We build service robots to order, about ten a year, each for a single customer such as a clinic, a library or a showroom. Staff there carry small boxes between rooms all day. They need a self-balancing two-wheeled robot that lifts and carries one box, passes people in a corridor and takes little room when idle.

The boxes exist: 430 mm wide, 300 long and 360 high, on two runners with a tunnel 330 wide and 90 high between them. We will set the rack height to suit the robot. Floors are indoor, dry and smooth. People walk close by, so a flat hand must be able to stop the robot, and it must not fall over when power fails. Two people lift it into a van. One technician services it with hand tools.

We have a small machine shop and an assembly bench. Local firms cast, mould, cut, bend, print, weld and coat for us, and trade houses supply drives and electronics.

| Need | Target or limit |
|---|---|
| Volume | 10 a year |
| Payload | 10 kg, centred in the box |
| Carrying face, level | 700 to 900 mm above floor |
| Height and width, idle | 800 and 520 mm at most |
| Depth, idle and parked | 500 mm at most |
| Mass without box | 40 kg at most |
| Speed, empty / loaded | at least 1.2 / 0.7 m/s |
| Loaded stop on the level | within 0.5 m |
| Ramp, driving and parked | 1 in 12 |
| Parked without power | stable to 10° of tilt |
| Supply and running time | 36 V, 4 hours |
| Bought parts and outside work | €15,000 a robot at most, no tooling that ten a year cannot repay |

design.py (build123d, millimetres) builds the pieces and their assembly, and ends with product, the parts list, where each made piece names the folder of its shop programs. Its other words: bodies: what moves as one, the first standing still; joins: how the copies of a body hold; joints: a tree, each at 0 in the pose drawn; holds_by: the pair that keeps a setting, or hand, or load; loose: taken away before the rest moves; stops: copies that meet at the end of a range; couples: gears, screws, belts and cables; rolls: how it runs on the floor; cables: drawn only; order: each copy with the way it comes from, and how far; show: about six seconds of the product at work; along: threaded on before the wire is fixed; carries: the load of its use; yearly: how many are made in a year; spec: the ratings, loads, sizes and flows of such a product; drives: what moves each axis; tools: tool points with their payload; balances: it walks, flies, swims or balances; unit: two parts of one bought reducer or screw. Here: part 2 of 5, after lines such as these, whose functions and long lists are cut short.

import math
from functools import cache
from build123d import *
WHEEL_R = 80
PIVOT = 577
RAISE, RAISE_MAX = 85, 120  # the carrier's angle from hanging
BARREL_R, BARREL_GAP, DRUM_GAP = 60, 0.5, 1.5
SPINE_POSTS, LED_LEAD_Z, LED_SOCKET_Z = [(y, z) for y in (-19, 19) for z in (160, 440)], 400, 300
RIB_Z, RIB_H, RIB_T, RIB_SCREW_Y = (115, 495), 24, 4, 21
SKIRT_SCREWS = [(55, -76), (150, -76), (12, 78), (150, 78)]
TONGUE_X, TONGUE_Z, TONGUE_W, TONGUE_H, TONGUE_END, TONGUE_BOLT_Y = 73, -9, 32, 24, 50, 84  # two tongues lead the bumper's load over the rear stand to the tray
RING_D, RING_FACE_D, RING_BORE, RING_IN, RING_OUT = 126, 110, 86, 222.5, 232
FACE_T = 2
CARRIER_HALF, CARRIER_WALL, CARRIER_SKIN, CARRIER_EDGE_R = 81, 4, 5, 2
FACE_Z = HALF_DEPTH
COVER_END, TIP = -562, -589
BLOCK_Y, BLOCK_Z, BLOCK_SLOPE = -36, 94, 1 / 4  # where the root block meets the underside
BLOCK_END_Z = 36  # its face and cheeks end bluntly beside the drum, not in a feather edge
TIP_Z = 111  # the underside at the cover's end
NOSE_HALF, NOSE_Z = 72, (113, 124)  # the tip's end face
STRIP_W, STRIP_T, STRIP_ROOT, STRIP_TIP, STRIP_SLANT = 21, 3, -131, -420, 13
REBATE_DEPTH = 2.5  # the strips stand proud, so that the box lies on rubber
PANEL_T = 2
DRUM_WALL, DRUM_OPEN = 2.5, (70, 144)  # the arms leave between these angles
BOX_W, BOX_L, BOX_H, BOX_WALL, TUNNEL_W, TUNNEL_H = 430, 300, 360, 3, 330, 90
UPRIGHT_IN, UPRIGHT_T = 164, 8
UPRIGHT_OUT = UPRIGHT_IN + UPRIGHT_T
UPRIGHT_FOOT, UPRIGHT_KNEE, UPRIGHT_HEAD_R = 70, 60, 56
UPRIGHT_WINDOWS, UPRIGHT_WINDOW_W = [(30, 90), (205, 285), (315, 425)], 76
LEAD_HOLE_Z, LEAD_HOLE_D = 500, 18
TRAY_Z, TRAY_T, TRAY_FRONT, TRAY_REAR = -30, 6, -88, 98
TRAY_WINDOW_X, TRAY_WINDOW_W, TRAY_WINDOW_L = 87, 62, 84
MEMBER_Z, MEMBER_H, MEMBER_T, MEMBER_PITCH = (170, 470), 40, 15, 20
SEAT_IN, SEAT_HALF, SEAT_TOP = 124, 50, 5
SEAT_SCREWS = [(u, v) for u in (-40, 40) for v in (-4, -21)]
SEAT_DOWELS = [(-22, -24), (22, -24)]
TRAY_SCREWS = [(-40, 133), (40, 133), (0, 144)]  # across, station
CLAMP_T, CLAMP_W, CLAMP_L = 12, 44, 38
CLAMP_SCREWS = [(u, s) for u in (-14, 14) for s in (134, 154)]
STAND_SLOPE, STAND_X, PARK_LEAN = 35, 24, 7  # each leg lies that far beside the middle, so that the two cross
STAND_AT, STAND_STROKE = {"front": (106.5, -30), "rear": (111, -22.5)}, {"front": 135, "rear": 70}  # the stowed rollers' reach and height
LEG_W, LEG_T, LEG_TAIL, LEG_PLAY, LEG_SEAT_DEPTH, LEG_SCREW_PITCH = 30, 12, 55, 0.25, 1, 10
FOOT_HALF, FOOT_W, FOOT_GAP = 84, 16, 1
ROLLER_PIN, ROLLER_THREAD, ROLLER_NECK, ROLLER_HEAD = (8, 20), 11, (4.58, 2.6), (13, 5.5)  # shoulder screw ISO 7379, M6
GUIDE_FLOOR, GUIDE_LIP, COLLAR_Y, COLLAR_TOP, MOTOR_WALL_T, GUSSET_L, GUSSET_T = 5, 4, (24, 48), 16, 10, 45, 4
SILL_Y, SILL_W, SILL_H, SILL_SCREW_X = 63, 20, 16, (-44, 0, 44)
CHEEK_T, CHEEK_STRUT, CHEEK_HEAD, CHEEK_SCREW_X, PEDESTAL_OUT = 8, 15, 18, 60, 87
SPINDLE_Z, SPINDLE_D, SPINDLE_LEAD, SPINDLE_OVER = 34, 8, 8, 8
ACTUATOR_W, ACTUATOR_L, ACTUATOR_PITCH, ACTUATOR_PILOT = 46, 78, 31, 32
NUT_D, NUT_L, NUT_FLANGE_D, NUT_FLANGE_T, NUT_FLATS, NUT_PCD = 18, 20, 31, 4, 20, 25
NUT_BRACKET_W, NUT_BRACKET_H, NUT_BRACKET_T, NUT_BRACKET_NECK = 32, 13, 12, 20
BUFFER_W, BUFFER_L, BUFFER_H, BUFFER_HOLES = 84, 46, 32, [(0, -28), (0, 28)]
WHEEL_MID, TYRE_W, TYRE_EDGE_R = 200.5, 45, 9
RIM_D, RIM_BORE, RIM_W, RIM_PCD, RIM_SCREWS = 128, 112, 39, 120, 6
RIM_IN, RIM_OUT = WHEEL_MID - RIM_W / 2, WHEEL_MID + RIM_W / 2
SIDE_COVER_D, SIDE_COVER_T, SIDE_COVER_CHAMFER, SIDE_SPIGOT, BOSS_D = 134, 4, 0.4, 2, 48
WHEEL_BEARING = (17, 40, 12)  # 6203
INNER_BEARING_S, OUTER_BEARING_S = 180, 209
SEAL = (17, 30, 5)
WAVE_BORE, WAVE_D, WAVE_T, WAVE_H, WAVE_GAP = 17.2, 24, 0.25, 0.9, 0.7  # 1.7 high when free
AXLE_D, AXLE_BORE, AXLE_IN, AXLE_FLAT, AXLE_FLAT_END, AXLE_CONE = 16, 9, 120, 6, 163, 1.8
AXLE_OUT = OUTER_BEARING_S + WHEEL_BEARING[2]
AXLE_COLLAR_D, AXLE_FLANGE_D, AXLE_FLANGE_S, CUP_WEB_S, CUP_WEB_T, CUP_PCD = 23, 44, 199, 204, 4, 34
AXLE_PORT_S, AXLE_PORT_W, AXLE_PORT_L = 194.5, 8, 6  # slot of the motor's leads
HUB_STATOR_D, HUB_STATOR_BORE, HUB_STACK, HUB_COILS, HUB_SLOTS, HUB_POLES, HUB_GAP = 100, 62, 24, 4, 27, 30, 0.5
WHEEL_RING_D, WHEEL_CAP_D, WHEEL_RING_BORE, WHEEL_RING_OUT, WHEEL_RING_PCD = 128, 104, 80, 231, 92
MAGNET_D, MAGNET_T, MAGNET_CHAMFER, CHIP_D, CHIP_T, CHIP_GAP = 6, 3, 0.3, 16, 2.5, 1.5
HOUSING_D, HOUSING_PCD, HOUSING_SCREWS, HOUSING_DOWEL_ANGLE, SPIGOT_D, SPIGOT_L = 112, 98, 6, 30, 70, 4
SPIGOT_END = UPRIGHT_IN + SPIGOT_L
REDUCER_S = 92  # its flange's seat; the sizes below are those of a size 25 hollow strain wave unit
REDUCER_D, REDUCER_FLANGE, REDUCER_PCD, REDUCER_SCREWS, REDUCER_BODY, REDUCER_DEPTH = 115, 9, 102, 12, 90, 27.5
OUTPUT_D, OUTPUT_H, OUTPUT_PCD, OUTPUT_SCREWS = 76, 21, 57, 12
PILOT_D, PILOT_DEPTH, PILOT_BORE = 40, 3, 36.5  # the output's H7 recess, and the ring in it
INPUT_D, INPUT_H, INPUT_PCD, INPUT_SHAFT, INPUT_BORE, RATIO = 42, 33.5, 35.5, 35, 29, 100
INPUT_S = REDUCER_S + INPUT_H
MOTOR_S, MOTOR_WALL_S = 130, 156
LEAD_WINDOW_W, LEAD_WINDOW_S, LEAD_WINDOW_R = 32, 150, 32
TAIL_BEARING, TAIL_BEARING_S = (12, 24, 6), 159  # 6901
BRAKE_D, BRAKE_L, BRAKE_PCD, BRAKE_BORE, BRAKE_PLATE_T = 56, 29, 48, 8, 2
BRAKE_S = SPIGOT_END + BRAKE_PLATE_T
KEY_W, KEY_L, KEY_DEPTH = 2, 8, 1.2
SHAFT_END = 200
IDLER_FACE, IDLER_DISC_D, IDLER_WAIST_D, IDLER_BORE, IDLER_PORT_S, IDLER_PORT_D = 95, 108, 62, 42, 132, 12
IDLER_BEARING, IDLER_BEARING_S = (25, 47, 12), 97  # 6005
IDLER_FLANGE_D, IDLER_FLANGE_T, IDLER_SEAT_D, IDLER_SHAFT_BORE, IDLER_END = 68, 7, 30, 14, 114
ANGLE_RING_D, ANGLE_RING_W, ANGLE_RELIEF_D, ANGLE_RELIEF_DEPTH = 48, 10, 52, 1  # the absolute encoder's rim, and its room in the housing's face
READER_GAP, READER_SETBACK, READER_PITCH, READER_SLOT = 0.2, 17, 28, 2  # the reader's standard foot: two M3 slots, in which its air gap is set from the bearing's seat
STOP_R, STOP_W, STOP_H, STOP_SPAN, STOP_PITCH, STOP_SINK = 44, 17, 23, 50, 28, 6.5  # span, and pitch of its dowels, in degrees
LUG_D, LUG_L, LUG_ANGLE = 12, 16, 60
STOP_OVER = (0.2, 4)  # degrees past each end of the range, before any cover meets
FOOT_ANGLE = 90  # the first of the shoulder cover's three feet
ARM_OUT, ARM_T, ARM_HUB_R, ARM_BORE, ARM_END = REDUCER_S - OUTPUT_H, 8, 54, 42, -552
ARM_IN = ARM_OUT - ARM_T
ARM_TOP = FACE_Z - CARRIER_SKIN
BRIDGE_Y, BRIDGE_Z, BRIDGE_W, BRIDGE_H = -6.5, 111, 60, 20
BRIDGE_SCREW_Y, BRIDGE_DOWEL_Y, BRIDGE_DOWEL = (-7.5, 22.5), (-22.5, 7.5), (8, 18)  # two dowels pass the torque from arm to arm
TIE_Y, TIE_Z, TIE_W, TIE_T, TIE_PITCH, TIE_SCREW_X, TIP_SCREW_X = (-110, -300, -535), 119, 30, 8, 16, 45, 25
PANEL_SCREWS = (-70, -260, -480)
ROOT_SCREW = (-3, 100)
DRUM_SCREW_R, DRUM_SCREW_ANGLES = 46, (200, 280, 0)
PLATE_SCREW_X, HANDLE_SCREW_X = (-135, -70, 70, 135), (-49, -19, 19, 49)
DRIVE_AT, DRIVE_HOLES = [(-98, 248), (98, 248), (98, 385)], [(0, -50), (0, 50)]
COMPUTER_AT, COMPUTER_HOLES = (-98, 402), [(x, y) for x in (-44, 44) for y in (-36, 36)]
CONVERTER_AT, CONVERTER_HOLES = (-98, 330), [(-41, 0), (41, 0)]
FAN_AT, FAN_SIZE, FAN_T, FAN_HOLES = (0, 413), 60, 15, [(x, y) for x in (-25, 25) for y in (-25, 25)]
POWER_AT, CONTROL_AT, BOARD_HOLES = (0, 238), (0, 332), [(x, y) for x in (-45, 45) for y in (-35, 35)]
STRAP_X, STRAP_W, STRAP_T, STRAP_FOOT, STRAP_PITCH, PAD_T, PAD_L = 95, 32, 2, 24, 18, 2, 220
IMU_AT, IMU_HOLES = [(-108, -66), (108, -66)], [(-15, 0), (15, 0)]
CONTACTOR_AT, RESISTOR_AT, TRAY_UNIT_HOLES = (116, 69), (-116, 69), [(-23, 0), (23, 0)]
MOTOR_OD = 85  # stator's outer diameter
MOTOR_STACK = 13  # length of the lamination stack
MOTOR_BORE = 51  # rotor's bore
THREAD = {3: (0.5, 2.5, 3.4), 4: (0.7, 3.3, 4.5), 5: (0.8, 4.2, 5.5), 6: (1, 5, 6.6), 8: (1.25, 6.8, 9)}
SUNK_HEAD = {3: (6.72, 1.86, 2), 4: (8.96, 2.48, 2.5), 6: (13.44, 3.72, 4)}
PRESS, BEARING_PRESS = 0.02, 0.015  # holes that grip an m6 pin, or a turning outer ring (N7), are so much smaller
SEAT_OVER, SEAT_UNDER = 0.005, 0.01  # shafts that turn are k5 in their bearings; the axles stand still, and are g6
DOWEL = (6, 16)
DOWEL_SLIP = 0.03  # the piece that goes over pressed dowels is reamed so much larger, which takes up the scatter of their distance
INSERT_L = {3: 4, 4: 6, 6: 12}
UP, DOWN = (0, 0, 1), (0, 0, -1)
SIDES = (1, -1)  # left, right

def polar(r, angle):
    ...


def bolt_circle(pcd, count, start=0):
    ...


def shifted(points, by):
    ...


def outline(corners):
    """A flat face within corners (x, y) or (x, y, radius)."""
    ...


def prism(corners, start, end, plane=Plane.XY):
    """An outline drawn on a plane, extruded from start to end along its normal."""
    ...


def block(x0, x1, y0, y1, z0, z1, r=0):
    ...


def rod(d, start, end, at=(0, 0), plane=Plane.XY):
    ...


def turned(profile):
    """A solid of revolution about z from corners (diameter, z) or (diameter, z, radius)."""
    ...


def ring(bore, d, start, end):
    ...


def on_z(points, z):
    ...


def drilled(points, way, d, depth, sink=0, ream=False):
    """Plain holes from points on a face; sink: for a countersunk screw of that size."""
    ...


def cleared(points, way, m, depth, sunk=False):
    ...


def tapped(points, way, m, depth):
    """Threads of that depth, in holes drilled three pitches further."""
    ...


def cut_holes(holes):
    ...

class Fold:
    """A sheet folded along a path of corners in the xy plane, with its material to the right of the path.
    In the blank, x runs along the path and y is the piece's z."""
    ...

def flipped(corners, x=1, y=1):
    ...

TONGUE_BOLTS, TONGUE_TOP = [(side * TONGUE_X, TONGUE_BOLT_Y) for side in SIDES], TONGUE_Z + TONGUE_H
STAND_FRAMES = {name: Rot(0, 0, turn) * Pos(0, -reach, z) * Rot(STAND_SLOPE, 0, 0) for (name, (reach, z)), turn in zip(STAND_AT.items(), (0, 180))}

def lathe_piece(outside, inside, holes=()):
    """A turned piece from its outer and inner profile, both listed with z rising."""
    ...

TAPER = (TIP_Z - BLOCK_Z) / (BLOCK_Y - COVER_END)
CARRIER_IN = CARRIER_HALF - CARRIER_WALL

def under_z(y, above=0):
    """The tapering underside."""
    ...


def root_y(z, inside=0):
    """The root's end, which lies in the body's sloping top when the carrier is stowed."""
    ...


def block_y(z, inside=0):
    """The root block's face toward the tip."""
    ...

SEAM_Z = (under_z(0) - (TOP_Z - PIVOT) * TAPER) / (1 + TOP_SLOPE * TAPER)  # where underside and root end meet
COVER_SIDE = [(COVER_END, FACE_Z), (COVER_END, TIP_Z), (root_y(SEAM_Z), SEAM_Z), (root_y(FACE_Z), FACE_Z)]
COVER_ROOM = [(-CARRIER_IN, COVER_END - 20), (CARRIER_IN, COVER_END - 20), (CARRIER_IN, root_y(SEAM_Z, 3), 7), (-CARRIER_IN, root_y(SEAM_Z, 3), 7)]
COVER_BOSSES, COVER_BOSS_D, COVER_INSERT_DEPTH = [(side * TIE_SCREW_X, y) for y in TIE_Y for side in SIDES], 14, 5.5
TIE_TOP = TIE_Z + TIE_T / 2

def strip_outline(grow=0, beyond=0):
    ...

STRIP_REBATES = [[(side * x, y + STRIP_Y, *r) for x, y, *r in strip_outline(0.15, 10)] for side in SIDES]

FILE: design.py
def make_carrier_cover():
    with BuildPart() as cover:
        add(prism(COVER_SIDE, -CARRIER_HALF, CARRIER_HALF, Plane.YZ))
        fillet(cover.faces().sort_by(Axis.Z)[-1].edges().filter_by(Axis.Y), CARRIER_EDGE_R)
        add(prism(COVER_ROOM, 0, ARM_TOP), mode=Mode.SUBTRACT)
        for rebate in STRIP_REBATES:
            add(prism(rebate, FACE_Z - REBATE_DEPTH, FACE_Z), mode=Mode.SUBTRACT)
        for at in COVER_BOSSES:  # for M3 inserts
            add(rod(COVER_BOSS_D, TIE_TOP, ARM_TOP, at))
            add(rod(4, TIE_TOP, TIE_TOP + COVER_INSERT_DEPTH, at), mode=Mode.SUBTRACT)
    return cover.part


def make_grip_strip():
    with BuildPart() as strip:
        add(prism(strip_outline(), 0, STRIP_T))
    return strip.part


def make_tip_cap():
    """A blunt wedge, which leads the carrier into the box's tunnel."""
    with BuildPart() as cap:
        for y, half, low, high in ((COVER_END, CARRIER_HALF, TIP_Z, FACE_Z), (TIP, NOSE_HALF, *NOSE_Z)):
            with BuildSketch(Plane.XZ.offset(-y)):
                with Locations((0, (low + high) / 2)):
                    RectangleRounded(2 * half, high - low, CARRIER_EDGE_R)
        loft(ruled=True)
        add(block(0.5 - ARM_IN, ARM_IN - 0.5, COVER_END, TIE_Y[-1] - TIE_W / 2, TIE_Z - TIE_T / 2 - 1, ARM_TOP - 0.3))  # tongue
        for side in SIDES:
            at = (side * TIP_SCREW_X, TIE_Z)
            add(rod(THREAD[3][2], -TIE_Y[-1], -TIP, at, Plane.XZ), mode=Mode.SUBTRACT)
            add(rod(6.2, -COVER_END + 6, -TIP, at, Plane.XZ), mode=Mode.SUBTRACT)
    return cap.part


def make_root_cover():
    side = [(root_y(SEAM_Z), SEAM_Z), (BLOCK_Y, BLOCK_Z), (block_y(BLOCK_END_Z), BLOCK_END_Z), (root_y(BLOCK_END_Z), BLOCK_END_Z)]
    room = [(root_y(110, 3), 110), (-80, 110), (-80, 0), (root_y(0, 3), 0)]
    y, z = ROOT_SCREW
    tab = [(y - 13, z - 18), (y - 1, z - 18), (y + 8, z + 5, 4), (y - 4, z + 5, 4)]
    with BuildPart() as cover:
        add(prism(side, -CARRIER_HALF, CARRIER_HALF, Plane.YZ))
        add(prism(room, -CARRIER_IN, CARRIER_IN, Plane.YZ), mode=Mode.SUBTRACT)
        add(rod(2 * (BARREL_R + BARREL_GAP), -RING_OUT, RING_OUT, plane=Plane.YZ), mode=Mode.SUBTRACT)
        for s in SIDES:  # tabs under the carrier cover's walls
            add(prism(tab, s * ARM_OUT, s * (ARM_OUT + 3), Plane.YZ))
            add(prism(tab, s * ARM_OUT, s * (CARRIER_IN + 1), Plane.YZ) & block(-90, 90, -50, 50, 0, z - 10))
        add(rod(THREAD[4][2], 1 - CARRIER_IN, CARRIER_IN - 1, ROOT_SCREW, Plane.YZ), mode=Mode.SUBTRACT)
    return cover.part


PANEL_FOLD = Fold([(block_y(BLOCK_END_Z), BLOCK_END_Z), (BLOCK_Y, BLOCK_Z), (COVER_END + 0.3, under_z(COVER_END + 0.3))], [3], PANEL_T)


@cache
def panel_blank():
    with BuildSketch() as blank:
        Rectangle(PANEL_FOLD.length, 2 * CARRIER_IN - 0.6, align=(Align.MIN, Align.CENTER))
        with Locations(*[(PANEL_FOLD.along(1, (y, under_z(y))), side * (ARM_IN + ARM_T / 2)) for y in PANEL_SCREWS for side in SIDES]):
            Circle(THREAD[3][2] / 2 + 0.1, mode=Mode.SUBTRACT)
    return blank.sketch


def make_under_panel():
    with BuildPart() as panel:
        add(PANEL_FOLD.solid(panel_blank()))
    return panel.part


DRUM_SCREWS = [polar(DRUM_SCREW_R, a) for a in DRUM_SCREW_ANGLES]


def make_drum():
    """The middle third of the barrel; it turns with the carrier."""
    bore = 2 * (BARREL_R - DRUM_WALL)
    first, last = DRUM_OPEN
    with BuildPart() as drum:
        add(ring(bore, 2 * BARREL_R, -CARRIER_HALF, CARRIER_HALF))
        add(ring(2 * DRUM_SCREW_R - 12, bore + 1, -ARM_IN, 4 - ARM_IN))  # flange on the right arm
        add(ring(2 * ARM_HUB_R + 0.5, bore + 1, ARM_IN, ARM_OUT))  # it is centred on the left arm
        add(prism([(0, 0), polar(100, first), polar(100, last)], -90, 90), mode=Mode.SUBTRACT)
        cut_holes(cleared(on_z(DRUM_SCREWS, 4 - ARM_IN), DOWN, 4, 5))
    return drum.part


def make_box():
    def shape(inset):
        w, t = BOX_W / 2 - inset, TUNNEL_W / 2 + inset
        half = [(t, inset), (t, inset - TUNNEL_H), (w, inset - TUNNEL_H), (w, BOX_H - TUNNEL_H - inset)]
        return prism(half + flipped(half, x=-1)[::-1], inset - BOX_L / 2, BOX_L / 2 - inset, Plane.XZ)

    with BuildPart() as box:
        add(shape(0))
        add(shape(BOX_WALL), mode=Mode.SUBTRACT)
    return box.part


# ---------------------------------------------------------------- Wheel skin

WHEEL_FACE = RIM_OUT + SIDE_COVER_T
WHEEL_CAP_S = WHEEL_RING_OUT - FACE_T
WHEEL_RING_OUTSIDE = [(WHEEL_RING_D, WHEEL_FACE), (WHEEL_RING_D, WHEEL_FACE + 1.5), (WHEEL_CAP_D + 4, WHEEL_RING_OUT)]
WHEEL_RING_INSIDE = [(WHEEL_RING_BORE, WHEEL_FACE), (WHEEL_RING_BORE, WHEEL_CAP_S), (WHEEL_CAP_D, WHEEL_CAP_S), (WHEEL_CAP_D, WHEEL_RING_OUT)]
WHEEL_RING_SCREWS = bolt_circle(WHEEL_RING_PCD, 3, 30)
WHEEL_RING_HOLES = cleared(on_z(WHEEL_RING_SCREWS, WHEEL_CAP_S), DOWN, 3, 6, sunk=True)


def make_wheel_ring():
    return lathe_piece(WHEEL_RING_OUTSIDE, WHEEL_RING_INSIDE, WHEEL_RING_HOLES)


def make_wheel_cap():
    with BuildPart() as cap:
        add(rod(WHEEL_CAP_D - 0.3, WHEEL_CAP_S, WHEEL_RING_OUT))
    return cap.part


def make_tyre():
    half = [(RIM_D, RIM_W / 2), (SIDE_COVER_D + 0.4, RIM_W / 2), (SIDE_COVER_D + 0.4, TYRE_W / 2), (2 * WHEEL_R, TYRE_W / 2, TYRE_EDGE_R)]
    with BuildPart() as tyre:
        add(turned([(d, WHEEL_MID + z, *r) for d, z, *r in half + flipped(half, y=-1)[::-1]]))
        for z in (-7, 7):  # tread grooves
            add(ring(2 * WHEEL_R - 3, 2 * WHEEL_R + 2, WHEEL_MID + z - 1, WHEEL_MID + z + 1), mode=Mode.SUBTRACT)
    return tyre.part


# ---------------------------------------------------------------- Frame

MEMBER_SCREWS = [(0, z + dz * MEMBER_PITCH / 2) for z in MEMBER_Z for dz in SIDES]
RIB_SCREWS = [(side * RIB_SCREW_Y, z) for z in RIB_Z for side in SIDES]
HOUSING_BOLTS = bolt_circle(HOUSING_PCD, HOUSING_SCREWS)
HOUSING_DOWEL = [polar(HOUSING_PCD / 2, HOUSING_DOWEL_ANGLE)]
SHOULDER_FEET = bolt_circle(HOUSING_PCD, 3, FOOT_ANGLE)
UPRIGHT_HOLES = [
    *cleared(on_z(SEAT_SCREWS, UPRIGHT_OUT), DOWN, 6, UPRIGHT_T + 1, sunk=True),
    *drilled(on_z(SEAT_DOWELS + shifted(HOUSING_DOWEL, (0, PIVOT)), UPRIGHT_OUT), DOWN, DOWEL[0] + DOWEL_SLIP, UPRIGHT_T + 2, ream=True),
    *drilled([(0, 0, UPRIGHT_OUT)], DOWN, AXLE_D + 0.2, UPRIGHT_T + 1),
    *cleared(on_z(MEMBER_SCREWS + shifted(HOUSING_BOLTS, (0, PIVOT)), UPRIGHT_OUT), DOWN, 6, UPRIGHT_T + 1),
    *tapped(on_z(RIB_SCREWS + SPINE_POSTS + shifted(SHOULDER_FEET, (0, PIVOT)), UPRIGHT_OUT), DOWN, 4, UPRIGHT_T + 2),
]


def upright_outline(bore=SPIGOT_D):
    half = [(UPRIGHT_FOOT, TRAY_Z - TRAY_T, 5), (UPRIGHT_FOOT, UPRIGHT_KNEE), (UPRIGHT_HEAD_R, PIVOT)]
    with BuildSketch() as plate:
        add(outline(half + flipped(half, x=-1)[::-1]))
        with Locations((0, PIVOT)):
            Circle(UPRIGHT_HEAD_R)
            Circle(bore / 2, mode=Mode.SUBTRACT)
        for z0, z1 in UPRIGHT_WINDOWS:
            with Locations((0, (z0 + z1) / 2)):
                RectangleRounded(UPRIGHT_WINDOW_W, z1 - z0, 12, mode=Mode.SUBTRACT)
        with Locations((0, LEAD_HOLE_Z)):
            Circle(LEAD_HOLE_D / 2, mode=Mode.SUBTRACT)
    return plate.sketch


def make_upright():
    with BuildPart() as upright:
        add(prism(upright_outline(), UPRIGHT_IN, UPRIGHT_OUT))
        cut_holes(UPRIGHT_HOLES)
    return upright.part


TRAY_BOLTS = [(side * s, y) for side in SIDES for y, s in TRAY_SCREWS]
SKIRT_BOLTS = [(side * x, y) for side in SIDES for x, y in SKIRT_SCREWS]
IMU_SCREWS = [p for at in IMU_AT for p in shifted(IMU_HOLES, at)]
TRAY_UNIT_SCREWS = [p for at in (CONTACTOR_AT, RESISTOR_AT) for p in shifted(TRAY_UNIT_HOLES, at)] + BUFFER_HOLES
SILL_BOLTS, CHEEK_BOLTS = [(x, side * SILL_Y) for side in SIDES for x in SILL_SCREW_X], [(side * CHEEK_SCREW_X, 0) for side in SIDES]
TRAY_HOLES = [
    *cleared(on_z(TRAY_BOLTS + SILL_BOLTS, TRAY_Z - TRAY_T), UP, 6, TRAY_T + 1, sunk=True),
    *tapped(on_z(SKIRT_BOLTS + TRAY_UNIT_SCREWS, TRAY_Z), DOWN, 4, TRAY_T + 2),
    *tapped(on_z(TONGUE_BOLTS, TRAY_Z), DOWN, 6, TRAY_T + 2),
    *tapped(on_z(IMU_SCREWS, TRAY_Z), DOWN, 3, TRAY_T + 2),
]


def tray_outline():
    with BuildSketch() as plate:
        with Locations((0, (TRAY_FRONT + TRAY_REAR) / 2)):
            RectangleRounded(2 * UPRIGHT_IN - 1, TRAY_REAR - TRAY_FRONT, 6)
        with GridLocations(2 * TRAY_WINDOW_X, 0, 2, 1):  # the cooling air rises here
            RectangleRounded(TRAY_WINDOW_W, TRAY_WINDOW_L, 10, mode=Mode.SUBTRACT)
    return plate.sketch


def make_tray():
    with BuildPart() as tray:
        add(prism(tray_outline(), TRAY_Z - TRAY_T, TRAY_Z))
        cut_holes(TRAY_HOLES)
    return tray.part


SEAT_OUTLINE = [(-SEAT_HALF, TRAY_Z, 1), (SEAT_HALF, TRAY_Z, 1), (SEAT_HALF, SEAT_TOP, 3), (-SEAT_HALF, SEAT_TOP, 3)]
SEAT_FACE_HOLES = tapped(on_z(SEAT_SCREWS, UPRIGHT_IN), DOWN, 6, 14) + drilled(on_z(SEAT_DOWELS, UPRIGHT_IN), DOWN, DOWEL[0] - PRESS, 11, ream=True)
SEAT_CROSS_HOLES = tapped([(u, SEAT_TOP, s) for u, s in CLAMP_SCREWS], (0, -1, 0), 6, 14) + tapped([(u, TRAY_Z, s) for u, s in TRAY_SCREWS], (0, 1, 0), 6, 12)


def make_axle_seat():
    with BuildPart() as seat:
        add(prism(SEAT_OUTLINE, SEAT_IN, UPRIGHT_IN))
        add(rod(AXLE_D, SEAT_IN, UPRIGHT_IN), mode=Mode.SUBTRACT)  # open at the top, where the axle's flat stands out
        cut_holes(SEAT_FACE_HOLES + SEAT_CROSS_HOLES)
    return seat.part


CLAMP_S = (SEAT_IN + UPRIGHT_IN) / 2
CLAMP_BOLTS = [(s - CLAMP_S, u) for u, s in CLAMP_SCREWS]
CLAMP_HOLES = cleared(on_z(CLAMP_BOLTS, CLAMP_T), DOWN, 6, CLAMP_T + 1)


def clamp_outline():
    with BuildSketch() as plate:
        RectangleRounded(CLAMP_L, CLAMP_W, 4)
    return plate.sketch


def make_axle_clamp():
    with BuildPart() as clamp:
        extrude(clamp_outline(), CLAMP_T)
        cut_holes(CLAMP_HOLES)
    return clamp.part


def bar_piece(size, holes):
    """A length of flat bar along x, about its middle."""
    with BuildPart() as bar:
        Box(*size)
        cut_holes(holes)
    return bar.part


def end_holes(length, places, kind):
    return [h for side in SIDES for h in kind([(side * length / 2, *p) for p in places], (-side, 0, 0))]


MEMBER_SIZE = (2 * UPRIGHT_IN, MEMBER_T, MEMBER_H)
STRAP_SCREW_X = [side * STRAP_X + dx * STRAP_PITCH / 2 for side in SIDES for dx in SIDES]
MEMBER_HOLES = [
    *end_holes(MEMBER_SIZE[0], [(0, dz * MEMBER_PITCH / 2) for dz in SIDES], lambda at, way: tapped(at, way, 6, 14)),
    *tapped([(x, MEMBER_T / 2, 0) for x in (*PLATE_SCREW_X, *STRAP_SCREW_X)], (0, -1, 0), 5, MEMBER_T + 2),
    *tapped([(x, MEMBER_T / 2, 0) for x in HANDLE_SCREW_X], (0, -1, 0), 6, MEMBER_T + 2),
    *cleared(on_z(CHEEK_BOLTS, MEMBER_H / 2), DOWN, 6, MEMBER_H + 1),
]


def make_cross_member():
    return bar_piece(MEMBER_SIZE, MEMBER_HOLES)


# ---------------------------------------------------------------- Stands

# Each stand is a T-shaped leg with a braked roller at both ends of its foot. A ball screw drives it along a guide, and the motor's spring brake holds it without current.
# To park, both legs go out to the floor, or as far as they reach, in 0.3 s. They ease the body to PARK_LEAN, press on with 60 N, and set their brakes.
# There they stay when the robot is lifted, with rollers and tyres in one plane, so it is set down on all six.
# A hard landing on one stand slips its brake at about 850 N, with 100 MPa in the leg.
NUT_SEAT = {name: COLLAR_Y[1] + stroke for name, stroke in STAND_STROKE.items()}  # the stowed bracket's lower face; fully out, it meets the collar
MOTOR_SEAT = {name: y + NUT_BRACKET_T + MOTOR_WALL_T for name, y in NUT_SEAT.items()}
LEG_SEAT_Z, CHEEK_IN, CHEEK_TOP = LEG_T / 2 - LEG_SEAT_DEPTH, 2 * STAND_X, MEMBER_Z[0] - MEMBER_H / 2
ACTUATOR_BOLTS = [(x * ACTUATOR_PITCH / 2, y * ACTUATOR_PITCH / 2) for x in SIDES for y in SIDES]
NUT_BOLTS = [polar(NUT_PCD / 2, angle) for angle in (30, 150, 210, 330)]
ON_SPINDLE = Pos(STAND_X, 0, SPINDLE_Z) * Rot(-90, 0, 0)  # in a stand's frame: z up the spindle, y toward the leg


def leg_bolts(name):
    return [(STAND_X + side * LEG_SCREW_PITCH / 2, NUT_SEAT[name] + NUT_BRACKET_T / 2) for side in SIDES]


def leg_holes(name):
    return cleared(on_z(leg_bolts(name), -LEG_T / 2), UP, 4, LEG_T + 1, sunk=True) + end_holes(2 * FOOT_HALF, [(0, 0)],
        lambda at, way: tapped(at, way, 6, ROLLER_THREAD + 2))


def leg_outline(name):
    left, right, end = STAND_X + LEG_W / 2, STAND_X - LEG_W / 2, NUT_SEAT[name] + NUT_BRACKET_T + LEG_TAIL
    return outline([(-FOOT_HALF, -FOOT_W / 2), (FOOT_HALF, -FOOT_W / 2), (FOOT_HALF, FOOT_W / 2), (left, FOOT_W / 2, 8), (left, end, 5), (right, end, 5),
        (right, FOOT_W / 2, 8), (-FOOT_HALF, FOOT_W / 2)])


def leg_seat(name):
    """From where to where the groove runs that places the nut's bracket and takes its thrust."""
    return NUT_SEAT[name] - 0.05, NUT_SEAT[name] + NUT_BRACKET_T + 0.05


def stand_leg(name):
    with BuildPart() as leg:
        add(prism(leg_outline(name), -LEG_T / 2, LEG_T / 2))
        add(block(0, 2 * STAND_X, *leg_seat(name), LEG_SEAT_Z, LEG_T), mode=Mode.SUBTRACT)
        cut_holes(leg_holes(name))
    return leg.part


def make_front_stand_leg():
    return stand_leg("front")


def make_rear_stand_leg():
    return stand_leg("rear")


NUT_BRACKET_FOOT = SPINDLE_Z - LEG_SEAT_Z
NUT_BRACKET_HALF = [(NUT_BRACKET_NECK / 2, NUT_BRACKET_FOOT), (NUT_BRACKET_NECK / 2, 14, 6), (NUT_BRACKET_W / 2, 8, 5), (NUT_BRACKET_W / 2, -NUT_BRACKET_H, 8)]
NUT_BRACKET_OUTLINE = NUT_BRACKET_HALF + flipped(NUT_BRACKET_HALF, x=-1)[::-1]
NUT_BRACKET_HOLES = [
    *[h | {"sink": NUT_D + 1} for h in drilled([(0, 0, NUT_BRACKET_T)], DOWN, NUT_D, NUT_BRACKET_T + 2, ream=True)],
    *cleared(on_z(NUT_BOLTS, NUT_BRACKET_T), DOWN, 3, NUT_BRACKET_T + 1),
    *tapped([(side * LEG_SCREW_PITCH / 2, NUT_BRACKET_FOOT, NUT_BRACKET_T / 2) for side in SIDES], (0, -1, 0), 4, 11),
]


def make_nut_bracket():
    """Its neck runs between the guide's lips, and ends the stroke at the collar and at the motor's wall."""
    with BuildPart() as bracket:
        add(prism(NUT_BRACKET_OUTLINE, 0, NUT_BRACKET_T))
        cut_holes(NUT_BRACKET_HOLES)
    return bracket.part


def stand_guide(name):
    """A channel with lips, a collar round its mouth that stands on the tray, and a wall for the motor."""
    (mouth, collar), end = COLLAR_Y, MOTOR_SEAT[name]
    wall, high, half, width = end - MOTOR_WALL_T, SPINDLE_Z + STAND_X, LEG_T / 2 + LEG_PLAY, LEG_W / 2 + LEG_PLAY
    top, neck = half + GUIDE_LIP, NUT_BRACKET_NECK / 2 + 0.5
    with BuildPart() as guide:
        add(block(0, CHEEK_IN, mouth, end, -half - GUIDE_FLOOR, top))
        add(block(0, CHEEK_IN, mouth, collar, -2 * collar, COLLAR_TOP))
        add(block(0, CHEEK_IN, wall, end, 0, high))
        for x in (0, CHEEK_IN - GUSSET_T):
            add(prism([(wall - GUSSET_L, top), (wall, top), (wall, high)], x, x + GUSSET_T, Plane.YZ))
        add(block(STAND_X - width, STAND_X + width, mouth, end, -half, half), mode=Mode.SUBTRACT)
        add(prism([(mouth, -half - 1), (mouth + 1, -half), (mouth + 1, half), (mouth, half + 1)], STAND_X - width, STAND_X + width, Plane.YZ), mode=Mode.SUBTRACT)
        add(block(STAND_X - neck, STAND_X + neck, collar, wall, 0, top), mode=Mode.SUBTRACT)
        for d, at in [(ACTUATOR_PILOT + 0.4, (0, 0)), *[(THREAD[4][2], at) for at in ACTUATOR_BOLTS]]:
            add(ON_SPINDLE * rod(d, wall, end, at), mode=Mode.SUBTRACT)
        with BuildSketch():  # way of the screws into the nut's bracket
            with Locations((STAND_X, leg_bolts(name)[0][1])):
                SlotCenterToCenter(LEG_SCREW_PITCH, SUNK_HEAD[4][0] + 1)
        extrude(amount=-half - GUIDE_FLOOR, mode=Mode.SUBTRACT)
    return STAND_FRAMES[name] * guide.part


def make_stand_frame():
    """The two guides cross between two A-shaped cheeks, which lead the stands' moment into the tray and the lower cross member."""
    guides, foot, head, out = [stand_guide(name) for name in STAND_AT], SILL_Y + SILL_W / 2, CHEEK_HEAD / 2, CHEEK_IN + CHEEK_T
    rise = (CHEEK_TOP - TRAY_Z) / (foot - head)
    cheek = [(-foot, TRAY_Z), (CHEEK_STRUT - foot, TRAY_Z), (0, TRAY_Z + (foot - CHEEK_STRUT) * rise, 8), (foot - CHEEK_STRUT, TRAY_Z), (foot, TRAY_Z),
        (head, CHEEK_TOP), (-head, CHEEK_TOP)]
    boss = [(CHEEK_IN, CHEEK_TOP), (CHEEK_SCREW_X + head, CHEEK_TOP), (CHEEK_SCREW_X + head, CHEEK_TOP - SILL_H), (out, CHEEK_TOP - 2 * SILL_H),
        (CHEEK_IN, CHEEK_TOP - 2 * SILL_H)]
    with BuildPart() as frame:
        for guide in guides:
            add(guide)
        split(bisect_by=Plane.XY.offset(TRAY_Z))
        for side in SIDES:
            add(prism(cheek, side * CHEEK_IN, side * out, Plane.YZ))
            add(prism(flipped(boss, x=side), -head, head, Plane.XZ))
            add(block(-out, out, side * (foot - SILL_W), side * foot, TRAY_Z, TRAY_Z + SILL_H))
            add(block(side * (out - 1), side * PEDESTAL_OUT, TONGUE_END, TRAY_REAR - 2, TRAY_Z, TONGUE_Z))  # under the bumper's tongue
        for at, z in [(at, TRAY_Z) for at in SILL_BOLTS] + [(at, CHEEK_TOP - INSERT_L[6] - 1) for at in CHEEK_BOLTS]:  # for M6 inserts
            add(rod(7, z, z + INSERT_L[6] + 1, at), mode=Mode.SUBTRACT)
        cut_holes(cleared(on_z(TONGUE_BOLTS, TONGUE_Z), DOWN, 6, TONGUE_Z - TRAY_Z + 1))
    return frame.part


# ---------------------------------------------------------------- Hub motor

RIM_BOLTS = bolt_circle(RIM_PCD, RIM_SCREWS)
CUP_BOLTS = bolt_circle(CUP_PCD, 4, 45)
INNER_BEARING_END = INNER_BEARING_S + WHEEL_BEARING[2]

STACK_IN, STACK_OUT = WHEEL_MID - HUB_STACK / 2, WHEEL_MID + HUB_STACK / 2
AXLE_SEAT_D, COLLAR_END = WHEEL_BEARING[0] - SEAT_UNDER, OUTER_BEARING_S - WAVE_GAP
# The bearings are pressed into the covers and slide on the axle; a wave washer on the collar holds them both against their shoulders.
# The flat's end meets the clamp, and the cone leads bearing and seal onto their seat.
AXLE_OUTSIDE = [
    (AXLE_D - 1.6, AXLE_IN), (AXLE_D - 0.02, AXLE_IN + 0.8), (AXLE_D - 0.02, UPRIGHT_OUT), (AXLE_SEAT_D, UPRIGHT_OUT + AXLE_CONE), (AXLE_SEAT_D, INNER_BEARING_END),
    (AXLE_COLLAR_D, INNER_BEARING_END), (AXLE_COLLAR_D, AXLE_FLANGE_S), (AXLE_FLANGE_D, AXLE_FLANGE_S), (AXLE_FLANGE_D, CUP_WEB_S),
    (AXLE_COLLAR_D - 0.03, CUP_WEB_S), (AXLE_COLLAR_D - 0.03, COLLAR_END - 0.4), (AXLE_COLLAR_D - 0.83, COLLAR_END), (AXLE_SEAT_D, COLLAR_END),
    (AXLE_SEAT_D, AXLE_OUT - 0.5), (AXLE_SEAT_D - 1, AXLE_OUT),
]
AXLE_INSIDE = [(AXLE_BORE, AXLE_IN), (AXLE_BORE, AXLE_OUT)]
AXLE_HOLES = tapped(on_z(CUP_BOLTS, CUP_WEB_S), DOWN, 4, CUP_WEB_S - AXLE_FLANGE_S + 1.5)


def make_axle():
    with BuildPart() as axle:
        add(lathe_piece(AXLE_OUTSIDE, AXLE_INSIDE, AXLE_HOLES))
        add(block(-AXLE_D, AXLE_D, AXLE_FLAT, AXLE_D, AXLE_IN, AXLE_FLAT_END), mode=Mode.SUBTRACT)
        with BuildSketch(Plane.XZ):
            SlotCenterPoint((0, AXLE_PORT_S - AXLE_PORT_L / 2), (0, AXLE_PORT_S), AXLE_PORT_W)
        extrude(amount=-AXLE_COLLAR_D, mode=Mode.SUBTRACT)
    return axle.part


CUP_IN, CUP_OUT, CUP_BORE = AXLE_FLANGE_S, STACK_OUT + 2, HUB_STATOR_BORE - 8
CUP_OUTSIDE = [(HUB_STATOR_BORE - 1, CUP_IN), (HUB_STATOR_BORE - 0.04, CUP_IN + 0.48), (HUB_STATOR_BORE - 0.04, STACK_OUT), (HUB_STATOR_BORE + 4, STACK_OUT),
    (HUB_STATOR_BORE + 4, CUP_OUT)]
CUP_INSIDE = [(CUP_BORE, CUP_IN), (CUP_BORE, CUP_WEB_S), (AXLE_COLLAR_D + 1, CUP_WEB_S), (AXLE_COLLAR_D, CUP_WEB_S + 0.5),
    (AXLE_COLLAR_D, CUP_WEB_S + CUP_WEB_T), (CUP_BORE, CUP_WEB_S + CUP_WEB_T), (CUP_BORE, CUP_OUT)]
CUP_HOLES = cleared(on_z(CUP_BOLTS, CUP_WEB_S + CUP_WEB_T), DOWN, 4, CUP_WEB_T + 1, sunk=True)


def make_stator_cup():
    return lathe_piece(CUP_OUTSIDE, CUP_INSIDE, CUP_HOLES)


RIM_OUTSIDE = [(RIM_D - 1, RIM_IN), (RIM_D, RIM_IN + 0.5), (RIM_D, RIM_OUT - 0.5), (RIM_D - 1, RIM_OUT)]
RIM_INSIDE = [(RIM_BORE + 1, RIM_IN), (RIM_BORE, RIM_IN + 0.5), (RIM_BORE, RIM_OUT - 0.5), (RIM_BORE + 1, RIM_OUT)]
RIM_HOLES = tapped(on_z(RIM_BOLTS, RIM_IN), UP, 3, 9) + tapped(on_z(RIM_BOLTS, RIM_OUT), DOWN, 3, 9)


def make_rim():
    return lathe_piece(RIM_OUTSIDE, RIM_INSIDE, RIM_HOLES)


WHEEL_BACK = RIM_IN - SIDE_COVER_T
SEAL_S = WHEEL_BACK - 3
INNER_COVER_OUTSIDE = [
    (BOSS_D - 4, SEAL_S), (BOSS_D - 4, WHEEL_BACK), (SIDE_COVER_D - 2 * SIDE_COVER_CHAMFER, WHEEL_BACK), (SIDE_COVER_D, WHEEL_BACK + SIDE_COVER_CHAMFER),
    (SIDE_COVER_D, RIM_IN), (RIM_BORE - 0.05, RIM_IN), (RIM_BORE - 0.05, RIM_IN + SIDE_SPIGOT),
    (BOSS_D, RIM_IN + SIDE_SPIGOT), (BOSS_D, INNER_BEARING_END),
]
INNER_COVER_INSIDE = [(SEAL[1] + 1, SEAL_S), (SEAL[1], SEAL_S + 0.5), (SEAL[1], INNER_BEARING_S), (WHEEL_BEARING[1] - BEARING_PRESS, INNER_BEARING_S),
    (WHEEL_BEARING[1] - BEARING_PRESS, INNER_BEARING_END - 0.5), (WHEEL_BEARING[1] + 1, INNER_BEARING_END)]
INNER_COVER_HOLES = cleared(on_z(RIM_BOLTS, WHEEL_BACK), UP, 3, SIDE_COVER_T + 1, sunk=True)
WHEEL_MAGNET_S = AXLE_OUT + CHIP_T + CHIP_GAP
OUTER_COVER_OUTSIDE = [(d, 2 * WHEEL_MID - s) for d, s in INNER_COVER_OUTSIDE[:0:-1]] + [(BOSS_D - 4, WHEEL_MAGNET_S + MAGNET_T)]
OUTER_COVER_INSIDE = [(d, 2 * WHEEL_MID - s) for d, s in INNER_COVER_INSIDE[:1:-1]] + [(SEAL[1], WHEEL_MAGNET_S), (MAGNET_D + 0.05, WHEEL_MAGNET_S),
    (MAGNET_D + 0.05, WHEEL_MAGNET_S + MAGNET_T)]
OUTER_COVER_HOLES = cleared(on_z(RIM_BOLTS, WHEEL_FACE), DOWN, 3, SIDE_COVER_T + 1, sunk=True) + tapped(on_z(WHEEL_RING_SCREWS, WHEEL_FACE), DOWN, 3,
    SIDE_COVER_T + SIDE_SPIGOT + 1)


def make_inner_wheel_cover():
    return lathe_piece(INNER_COVER_OUTSIDE, INNER_COVER_INSIDE, INNER_COVER_HOLES)


def make_outer_wheel_cover():
    return lathe_piece(OUTER_COVER_OUTSIDE, OUTER_COVER_INSIDE, OUTER_COVER_HOLES)


def slotted_ring(bore, d, start, end, count, at_r, size):
    """A stack, a set of coils or a magnet ring: a ring with radial slits."""
    with BuildPart() as piece:
        add(ring(bore, d, start, end))
        with Locations((0, 0, (start + end) / 2)):
            with PolarLocations(at_r, count):
                Box(*size, end - start, mode=Mode.SUBTRACT)
    return piece.part


def make_hub_stack():
    return slotted_ring(HUB_STATOR_BORE, HUB_STATOR_D, STACK_IN, STACK_OUT, HUB_SLOTS, HUB_STATOR_D / 2, (5, 2))


HUB_TERMINAL_R = HUB_STATOR_BORE / 2 - 6


def make_hub_windings():
    with BuildPart() as windings:
        for start in (STACK_IN - HUB_COILS, STACK_OUT):
            add(slotted_ring(HUB_STATOR_BORE + 8, HUB_STATOR_D - 5, start, start + HUB_COILS, HUB_SLOTS, HUB_STATOR_D / 2 - 3, (18, 1.2)))
        add(block(-6, 6, HUB_TERMINAL_R, HUB_STATOR_BORE / 2 - 0.7, STACK_IN - HUB_COILS, AXLE_PORT_S + AXLE_PORT_W / 2))  # terminal of the phases and Hall sensors
        add(block(-4, 4, HUB_TERMINAL_R, HUB_STATOR_BORE / 2 + 5, STACK_IN - HUB_COILS, STACK_IN))
    return windings.part


def make_hub_magnets():
    bore = HUB_STATOR_D + 2 * HUB_GAP
    return slotted_ring(bore, RIM_BORE - 0.04, STACK_IN - 1, STACK_OUT + 1, HUB_POLES, bore / 2, (5, 0.8))


# ---------------------------------------------------------------- Carrier drive and idler

REDUCER_BOLTS, OUTPUT_BOLTS, INPUT_BOLTS = bolt_circle(REDUCER_PCD, REDUCER_SCREWS), bolt_circle(OUTPUT_PCD, OUTPUT_SCREWS), bolt_circle(INPUT_PCD, 6)
BRAKE_BOLTS = bolt_circle(BRAKE_PCD, 3, 90)
MOTOR_END = MOTOR_S + MOTOR_STACK
HOUSING_END = [(HOUSING_D, UPRIGHT_IN), (SPIGOT_D - 0.12, UPRIGHT_IN), (SPIGOT_D - 0.12, SPIGOT_END - 0.6), (SPIGOT_D - 1.32, SPIGOT_END)]
DRIVE_WAIST, IDLER_WAIST = (100, REDUCER_S + 14, UPRIGHT_IN - 22), (IDLER_WAIST_D, IDLER_FACE + 10, UPRIGHT_IN - 12)


def waisted(first_d, start, waist):
    d, s0, s1 = waist
    return [(first_d, start), (first_d, s0), (d, s0), (d, s1), (HOUSING_D, s1), *HOUSING_END]


DRIVE_HOUSING_OUTSIDE = waisted(HOUSING_D, REDUCER_S, DRIVE_WAIST)
STATOR_SEAT_S = REDUCER_S + REDUCER_DEPTH + 1.5
DRIVE_HOUSING_INSIDE = [
    (REDUCER_BODY + 1.6, REDUCER_S), (REDUCER_BODY + 0.02, REDUCER_S + 0.8), (REDUCER_BODY + 0.02, STATOR_SEAT_S), (MOTOR_OD + 1.65, STATOR_SEAT_S),
    (MOTOR_OD + 0.05, STATOR_SEAT_S + 0.8), (MOTOR_OD + 0.05, MOTOR_END),
    (MOTOR_OD - 2.4, MOTOR_END), (MOTOR_OD - 2.4, MOTOR_WALL_S), (TAIL_BEARING[1] + 1.6, MOTOR_WALL_S), (TAIL_BEARING[1], MOTOR_WALL_S + 0.8),
    (TAIL_BEARING[1], SPIGOT_END),
]
HOUSING_HOLES = tapped(on_z(HOUSING_BOLTS, UPRIGHT_IN), DOWN, 6, 14) + drilled(on_z(HOUSING_DOWEL, UPRIGHT_IN), DOWN, DOWEL[0] - PRESS, 14, ream=True)
DRIVE_HOUSING_HOLES = [
    *tapped(on_z(REDUCER_BOLTS, REDUCER_S), UP, 4, 9),
    *HOUSING_HOLES,
    *tapped(on_z(BRAKE_BOLTS, SPIGOT_END), DOWN, 3, 8),
]


LEAD_WINDOW = [(side * LEAD_WINDOW_W / 2, s, r) for side, s, r in ((-1, LEAD_WINDOW_S, 4.5), (1, LEAD_WINDOW_S, 4.5), (1, UPRIGHT_IN + 12, 0),
    (-1, UPRIGHT_IN + 12, 0))]


def make_drive_housing():
    with BuildPart() as housing:
        add(lathe_piece(DRIVE_HOUSING_OUTSIDE, DRIVE_HOUSING_INSIDE, DRIVE_HOUSING_HOLES))
        add(prism(LEAD_WINDOW, LEAD_WINDOW_R, HOUSING_D, Plane.XZ), mode=Mode.SUBTRACT)  # the motor's leads leave here
    return housing.part


ROTOR_IN, ROTOR_OUT = MOTOR_S - 2, MOTOR_END + 2
ROTOR_WEB_S, TAIL_END = INPUT_S + 4, TAIL_BEARING_S + TAIL_BEARING[2] + 1
ROTOR_SHAFT_OUTSIDE = [
    (MOTOR_BORE + 4, INPUT_S - 3), (MOTOR_BORE + 4, ROTOR_IN), (MOTOR_BORE - 0.03, ROTOR_IN), (MOTOR_BORE - 0.03, ROTOR_OUT - 0.6),
    (MOTOR_BORE - 1.23, ROTOR_OUT), (15, ROTOR_OUT), (15, TAIL_BEARING_S),
    (TAIL_BEARING[0] + SEAT_OVER, TAIL_BEARING_S), (TAIL_BEARING[0] + SEAT_OVER, TAIL_END - 0.5), (TAIL_BEARING[0] - 1, TAIL_END),
    (BRAKE_BORE - 0.01, TAIL_END), (BRAKE_BORE - 0.01, SHAFT_END - 0.3), (BRAKE_BORE - 0.61, SHAFT_END),
]
ROTOR_SHAFT_INSIDE = [(INPUT_D + 1, INPUT_S - 3), (INPUT_D + 0.02, INPUT_S - 2.5), (INPUT_D + 0.02, INPUT_S), (0, INPUT_S), (0, SHAFT_END)]
ROTOR_POCKETS = [(at, 6.2, ROTOR_OUT, ROTOR_OUT - ROTOR_WEB_S) for at in INPUT_BOLTS]
ROTOR_HOLES = cleared(on_z(INPUT_BOLTS, ROTOR_WEB_S), DOWN, 3, 5)
KEY_S, KEY_FLOOR = BRAKE_S + 1 + KEY_L / 2, BRAKE_BORE / 2 - KEY_DEPTH


def key_solid(height):
    slot = [(x * KEY_W / 2, KEY_S + z * KEY_L / 2, KEY_W / 2 - 0.01) for x, z in ((-1, -1), (1, -1), (1, 1), (-1, 1))]
    return prism(slot, -KEY_FLOOR - height, -KEY_FLOOR, Plane.XZ)


def make_rotor_shaft():
    """Of stainless steel, which leaves the field of the encoder's magnet alone."""
    with BuildPart() as shaft:
        add(lathe_piece(ROTOR_SHAFT_OUTSIDE, ROTOR_SHAFT_INSIDE, ROTOR_HOLES))
        for at, d, top, depth in [*ROTOR_POCKETS, ((0, 0), MAGNET_D + 0.05, SHAFT_END, MAGNET_T)]:
            add(rod(d, top - depth, top, at), mode=Mode.SUBTRACT)
        add(key_solid(KEY_W), mode=Mode.SUBTRACT)
    return shaft.part


def make_key():
    with BuildPart() as key:
        add(key_solid(KEY_W))
    return key.part


def make_brake_plate():
    with BuildPart() as plate:
        with BuildSketch():
            Circle(BRAKE_D / 2 + 2)
            Circle(8, mode=Mode.SUBTRACT)
            with Locations(*BRAKE_BOLTS):
                Circle(THREAD[3][2] / 2, mode=Mode.SUBTRACT)
        extrude(amount=BRAKE_PLATE_T)
    return plate.part


BRAKE_END, MOTOR_CHIP_S = BRAKE_S + BRAKE_L, SHAFT_END + CHIP_GAP + CHIP_T
CHIP_MOUNT_FACE, CHIP_MOUNT_END = BRAKE_END + 3, MOTOR_CHIP_S + 4
CHIP_MOUNT_OUTSIDE = [(BRAKE_D, BRAKE_END), (BRAKE_D, CHIP_MOUNT_FACE), (CHIP_D + 8, CHIP_MOUNT_FACE), (CHIP_D + 8, CHIP_MOUNT_END)]
CHIP_MOUNT_INSIDE = [(CHIP_D + 1, BRAKE_END), (CHIP_D + 1, MOTOR_CHIP_S), (AXLE_BORE + 0.1, MOTOR_CHIP_S), (AXLE_BORE + 0.1, CHIP_MOUNT_END)]
CHIP_MOUNT_HOLES = cleared(on_z(BRAKE_BOLTS, CHIP_MOUNT_FACE), DOWN, 3, 4)


def make_encoder_bracket():
    return lathe_piece(CHIP_MOUNT_OUTSIDE, CHIP_MOUNT_INSIDE, CHIP_MOUNT_HOLES)


STOP_HALF = STOP_SPAN / 2 + math.degrees(math.asin(LUG_D / 2 / STOP_R))
STOP_ANGLES = [LUG_ANGLE + 90 + STOP_OVER[0] + STOP_HALF, LUG_ANGLE + 90 - RAISE_MAX - STOP_OVER[1] - STOP_HALF]
STOP_IN, STOP_HEAD_D = IDLER_FACE - STOP_H, 10.5


def stop_dowels(angle=90):
    return [polar(STOP_R, angle + side * STOP_PITCH / 2) for side in SIDES]


STOP_BOLTS, STOP_DOWELS = [polar(STOP_R, angle) for angle in STOP_ANGLES], [p for angle in STOP_ANGLES for p in stop_dowels(angle)]
STOP_HOLES = cleared([(0, STOP_R, STOP_IN)], UP, 6, STOP_H + 1)
STOP_DOWEL_HOLES = drilled(on_z(stop_dowels(), STOP_IN), UP, DOWEL[0] + DOWEL_SLIP, STOP_H + 2, ream=True)


def stop_outline():
    with BuildSketch() as sector:
        Circle(STOP_R + STOP_W / 2)
        Circle(STOP_R - STOP_W / 2, mode=Mode.SUBTRACT)
        add(outline([(0, 0), *[polar(2 * STOP_R, 90 + side * STOP_SPAN / 2) for side in SIDES]]), mode=Mode.INTERSECT)
        fillet(sector.vertices(), 2)
    return sector.sketch


def make_end_stop():
    """Two dowels place it, so it needs no setting, and take the 3.6 kN of the reducer's peak torque."""
    with BuildPart() as stop:
        add(prism(stop_outline(), STOP_IN, IDLER_FACE))
        add(rod(STOP_HEAD_D, STOP_IN, STOP_IN + STOP_SINK, (0, STOP_R)), mode=Mode.SUBTRACT)
        cut_holes(STOP_HOLES + STOP_DOWEL_HOLES)
    return stop.part


IDLER_HOUSING_OUTSIDE = waisted(IDLER_DISC_D, IDLER_FACE, IDLER_WAIST)
ANGLE_RELIEF_S = IDLER_FACE + ANGLE_RELIEF_DEPTH
IDLER_HOUSING_INSIDE = [(ANGLE_RELIEF_D, IDLER_FACE), (ANGLE_RELIEF_D, ANGLE_RELIEF_S), (IDLER_BEARING[1] + 1.6, ANGLE_RELIEF_S),
    (IDLER_BEARING[1], ANGLE_RELIEF_S + 0.8), (IDLER_BEARING[1], IDLER_END - 2), (IDLER_BORE, IDLER_END - 2), (IDLER_BORE, SPIGOT_END)]
READER_FACE = -ANGLE_RING_D / 2 - READER_GAP
READER_SCREWS = [(side * READER_PITCH / 2, READER_FACE - READER_SETBACK) for side in SIDES]
IDLER_HOUSING_HOLES = [
    *HOUSING_HOLES,
    *tapped(on_z(STOP_BOLTS, IDLER_FACE), UP, 6, 12),
    *drilled(on_z(STOP_DOWELS, IDLER_FACE), UP, DOWEL[0] - PRESS, 12, ream=True),
    *tapped(on_z(READER_SCREWS, IDLER_FACE), UP, 3, 11),
    *drilled([(0, -IDLER_WAIST_D / 2, IDLER_PORT_S)], (0, 1, 0), IDLER_PORT_D, 14),
]


def make_idler_housing():
    return lathe_piece(IDLER_HOUSING_OUTSIDE, IDLER_HOUSING_INSIDE, IDLER_HOUSING_HOLES)


IDLER_BOLTS = OUTPUT_BOLTS[::2]
CLIP_S, CLIP_T, CLIP_GROOVE = IDLER_BEARING_S + IDLER_BEARING[2], 1.2, (23.9, 1.3)  # DIN 471, 25
IDLER_PILOT_S, IDLER_FLANGE_END = ARM_OUT - 5, ARM_OUT + IDLER_FLANGE_T
IDLER_SHAFT_OUTSIDE = [
    (ARM_BORE - 1.63, IDLER_PILOT_S), (ARM_BORE - 0.03, IDLER_PILOT_S + 0.8), (ARM_BORE - 0.03, ARM_OUT), (IDLER_FLANGE_D, ARM_OUT),
    (IDLER_FLANGE_D, IDLER_FLANGE_END),
    (IDLER_SEAT_D + 6, IDLER_FLANGE_END), (IDLER_SEAT_D + 6, IDLER_FLANGE_END + 2), (IDLER_SEAT_D - 0.03, IDLER_FLANGE_END + 2),
    (IDLER_SEAT_D - 0.03, IDLER_BEARING_S - 0.5), (IDLER_SEAT_D - 1, IDLER_BEARING_S),
    (IDLER_BEARING[0] + SEAT_OVER, IDLER_BEARING_S), (IDLER_BEARING[0] + SEAT_OVER, IDLER_END - 0.8), (IDLER_BEARING[0] - 1.6, IDLER_END),
]
IDLER_SHAFT_INSIDE = [(IDLER_SHAFT_BORE, IDLER_PILOT_S), (IDLER_SHAFT_BORE, IDLER_END)]
IDLER_SHAFT_HOLES = tapped(on_z(IDLER_BOLTS, ARM_OUT), UP, 4, IDLER_FLANGE_T + 2)


def make_idler_shaft():
    with BuildPart() as shaft:
        add(lathe_piece(IDLER_SHAFT_OUTSIDE, IDLER_SHAFT_INSIDE, IDLER_SHAFT_HOLES))
        add(ring(CLIP_GROOVE[0], IDLER_SEAT_D, CLIP_S, CLIP_S + CLIP_GROOVE[1]), mode=Mode.SUBTRACT)
    return shaft.part


PILOT_END, PILOT_PRESS = ARM_OUT + PILOT_DEPTH - 0.4, 0.04
PILOT_OUTSIDE = [(ARM_BORE + PILOT_PRESS - 1, ARM_IN), (ARM_BORE + PILOT_PRESS, ARM_IN + 0.5), (ARM_BORE + PILOT_PRESS, ARM_OUT), (PILOT_D - 0.02, ARM_OUT),
    (PILOT_D - 0.02, PILOT_END - 0.4), (PILOT_D - 0.82, PILOT_END)]


def make_pilot_ring():
    """Pressed into the right arm, it centres the carrier on the reducer's output, in line with the idler shaft."""
    return lathe_piece(PILOT_OUTSIDE, [(PILOT_BORE, ARM_IN), (PILOT_BORE, PILOT_END)])


# ---------------------------------------------------------------- Carrier frame

BRIDGE_SCREWS, BRIDGE_DOWELS = ([(BRIDGE_Y + y, BRIDGE_Z) for y in places] for places in (BRIDGE_SCREW_Y, BRIDGE_DOWEL_Y))
TIE_SCREWS = [(y + side * TIE_PITCH / 2, TIE_Z) for y in TIE_Y for side in SIDES]
UNDERSIDE = Vector(0, TAPER, 1).normalized()  # from the under panel into the carrier
PANEL_BOLTS = [Vector(0, y, under_z(y)) for y in PANEL_SCREWS]
LUG_AT = polar(STOP_R, LUG_ANGLE)
ARM_HOLES = [
    *cleared(on_z(OUTPUT_BOLTS + TIE_SCREWS, ARM_T), DOWN, 4, ARM_T + 1),
    *cleared(on_z(BRIDGE_SCREWS, ARM_T), DOWN, 6, ARM_T + 1),
    *drilled(on_z(BRIDGE_DOWELS, ARM_T), DOWN, BRIDGE_DOWEL[0] - PRESS, ARM_T + 2, ream=True),
    *drilled([(*LUG_AT, ARM_T)], DOWN, LUG_D - PRESS, ARM_T + 2, ream=True),
    *tapped(on_z([*DRUM_SCREWS, ROOT_SCREW], ARM_T), DOWN, 4, ARM_T + 2),
    *tapped([(p.Y, p.Z, ARM_T / 2) for p in (b + UNDERSIDE * PANEL_T for b in PANEL_BOLTS)], (UNDERSIDE.Y, UNDERSIDE.Z, 0), 3, 7.5),
]


def arm_outline(bore=ARM_BORE):
    knee = block_y(BLOCK_Z + PANEL_T, 8)
    beam = [(ARM_END, ARM_TOP, 2), (ARM_END, under_z(ARM_END, PANEL_T), 2), (knee, under_z(knee, PANEL_T), 10), (block_y(20, 8), 20), (root_y(20, 12), 20),
        (root_y(104, 12), 104, 10), (root_y(104, 12), ARM_TOP, 3)]
    with BuildSketch() as arm:
        add(outline(beam))
        Circle(ARM_HUB_R)
        Circle(bore / 2, mode=Mode.SUBTRACT)
    return arm.sketch


def make_arm():
    with BuildPart() as arm:
        extrude(arm_outline(), ARM_T, dir=UP)
        cut_holes(ARM_HOLES)
    return arm.part


BRIDGE_SIZE, TIE_SIZE = (2 * ARM_IN, BRIDGE_W, BRIDGE_H), (2 * ARM_IN, TIE_W, TIE_T)
BRIDGE_HOLES = [
    *end_holes(2 * ARM_IN, [(y, 0) for y in BRIDGE_SCREW_Y], lambda at, way: tapped(at, way, 6, 14)),
    *end_holes(2 * ARM_IN, [(y, 0) for y in BRIDGE_DOWEL_Y], lambda at, way: drilled(at, way, BRIDGE_DOWEL[0] + DOWEL_SLIP, 13, ream=True)),
]
TIE_HOLES = [
    *end_holes(2 * ARM_IN, [(side * TIE_PITCH / 2, 0) for side in SIDES], lambda at, way: tapped(at, way, 4, 9.5)),
    *cleared([(side * TIE_SCREW_X, 0, -TIE_T / 2) for side in SIDES], UP, 3, TIE_T + 1, sunk=True),
    *tapped([(side * TIP_SCREW_X, -TIE_W / 2, 0) for side in SIDES], (0, 1, 0), 3, 9),
]


def make_bridge():
    return bar_piece(BRIDGE_SIZE, BRIDGE_HOLES)


def make_tie():
    return bar_piece(TIE_SIZE, TIE_HOLES)


# ---------------------------------------------------------------- Mounts of the electrics

PLATE_LOW, PLATE_HIGH = MEMBER_Z[0] - MEMBER_H / 2 + 1, MEMBER_Z[1] + MEMBER_H / 2
PLATE_BOLTS = [(x, z) for z in MEMBER_Z for x in PLATE_SCREW_X]
HANDLE_BOLTS = [(x, MEMBER_Z[1]) for x in HANDLE_SCREW_X]
UNIT_SCREWS = [p for at in DRIVE_AT for p in shifted(DRIVE_HOLES, at)] + shifted(COMPUTER_HOLES, COMPUTER_AT) + shifted(CONVERTER_HOLES, CONVERTER_AT)
FAN_SCREWS = shifted(FAN_HOLES, FAN_AT)
BOARD_POSTS = shifted(BOARD_HOLES, POWER_AT) + shifted(BOARD_HOLES, CONTROL_AT)
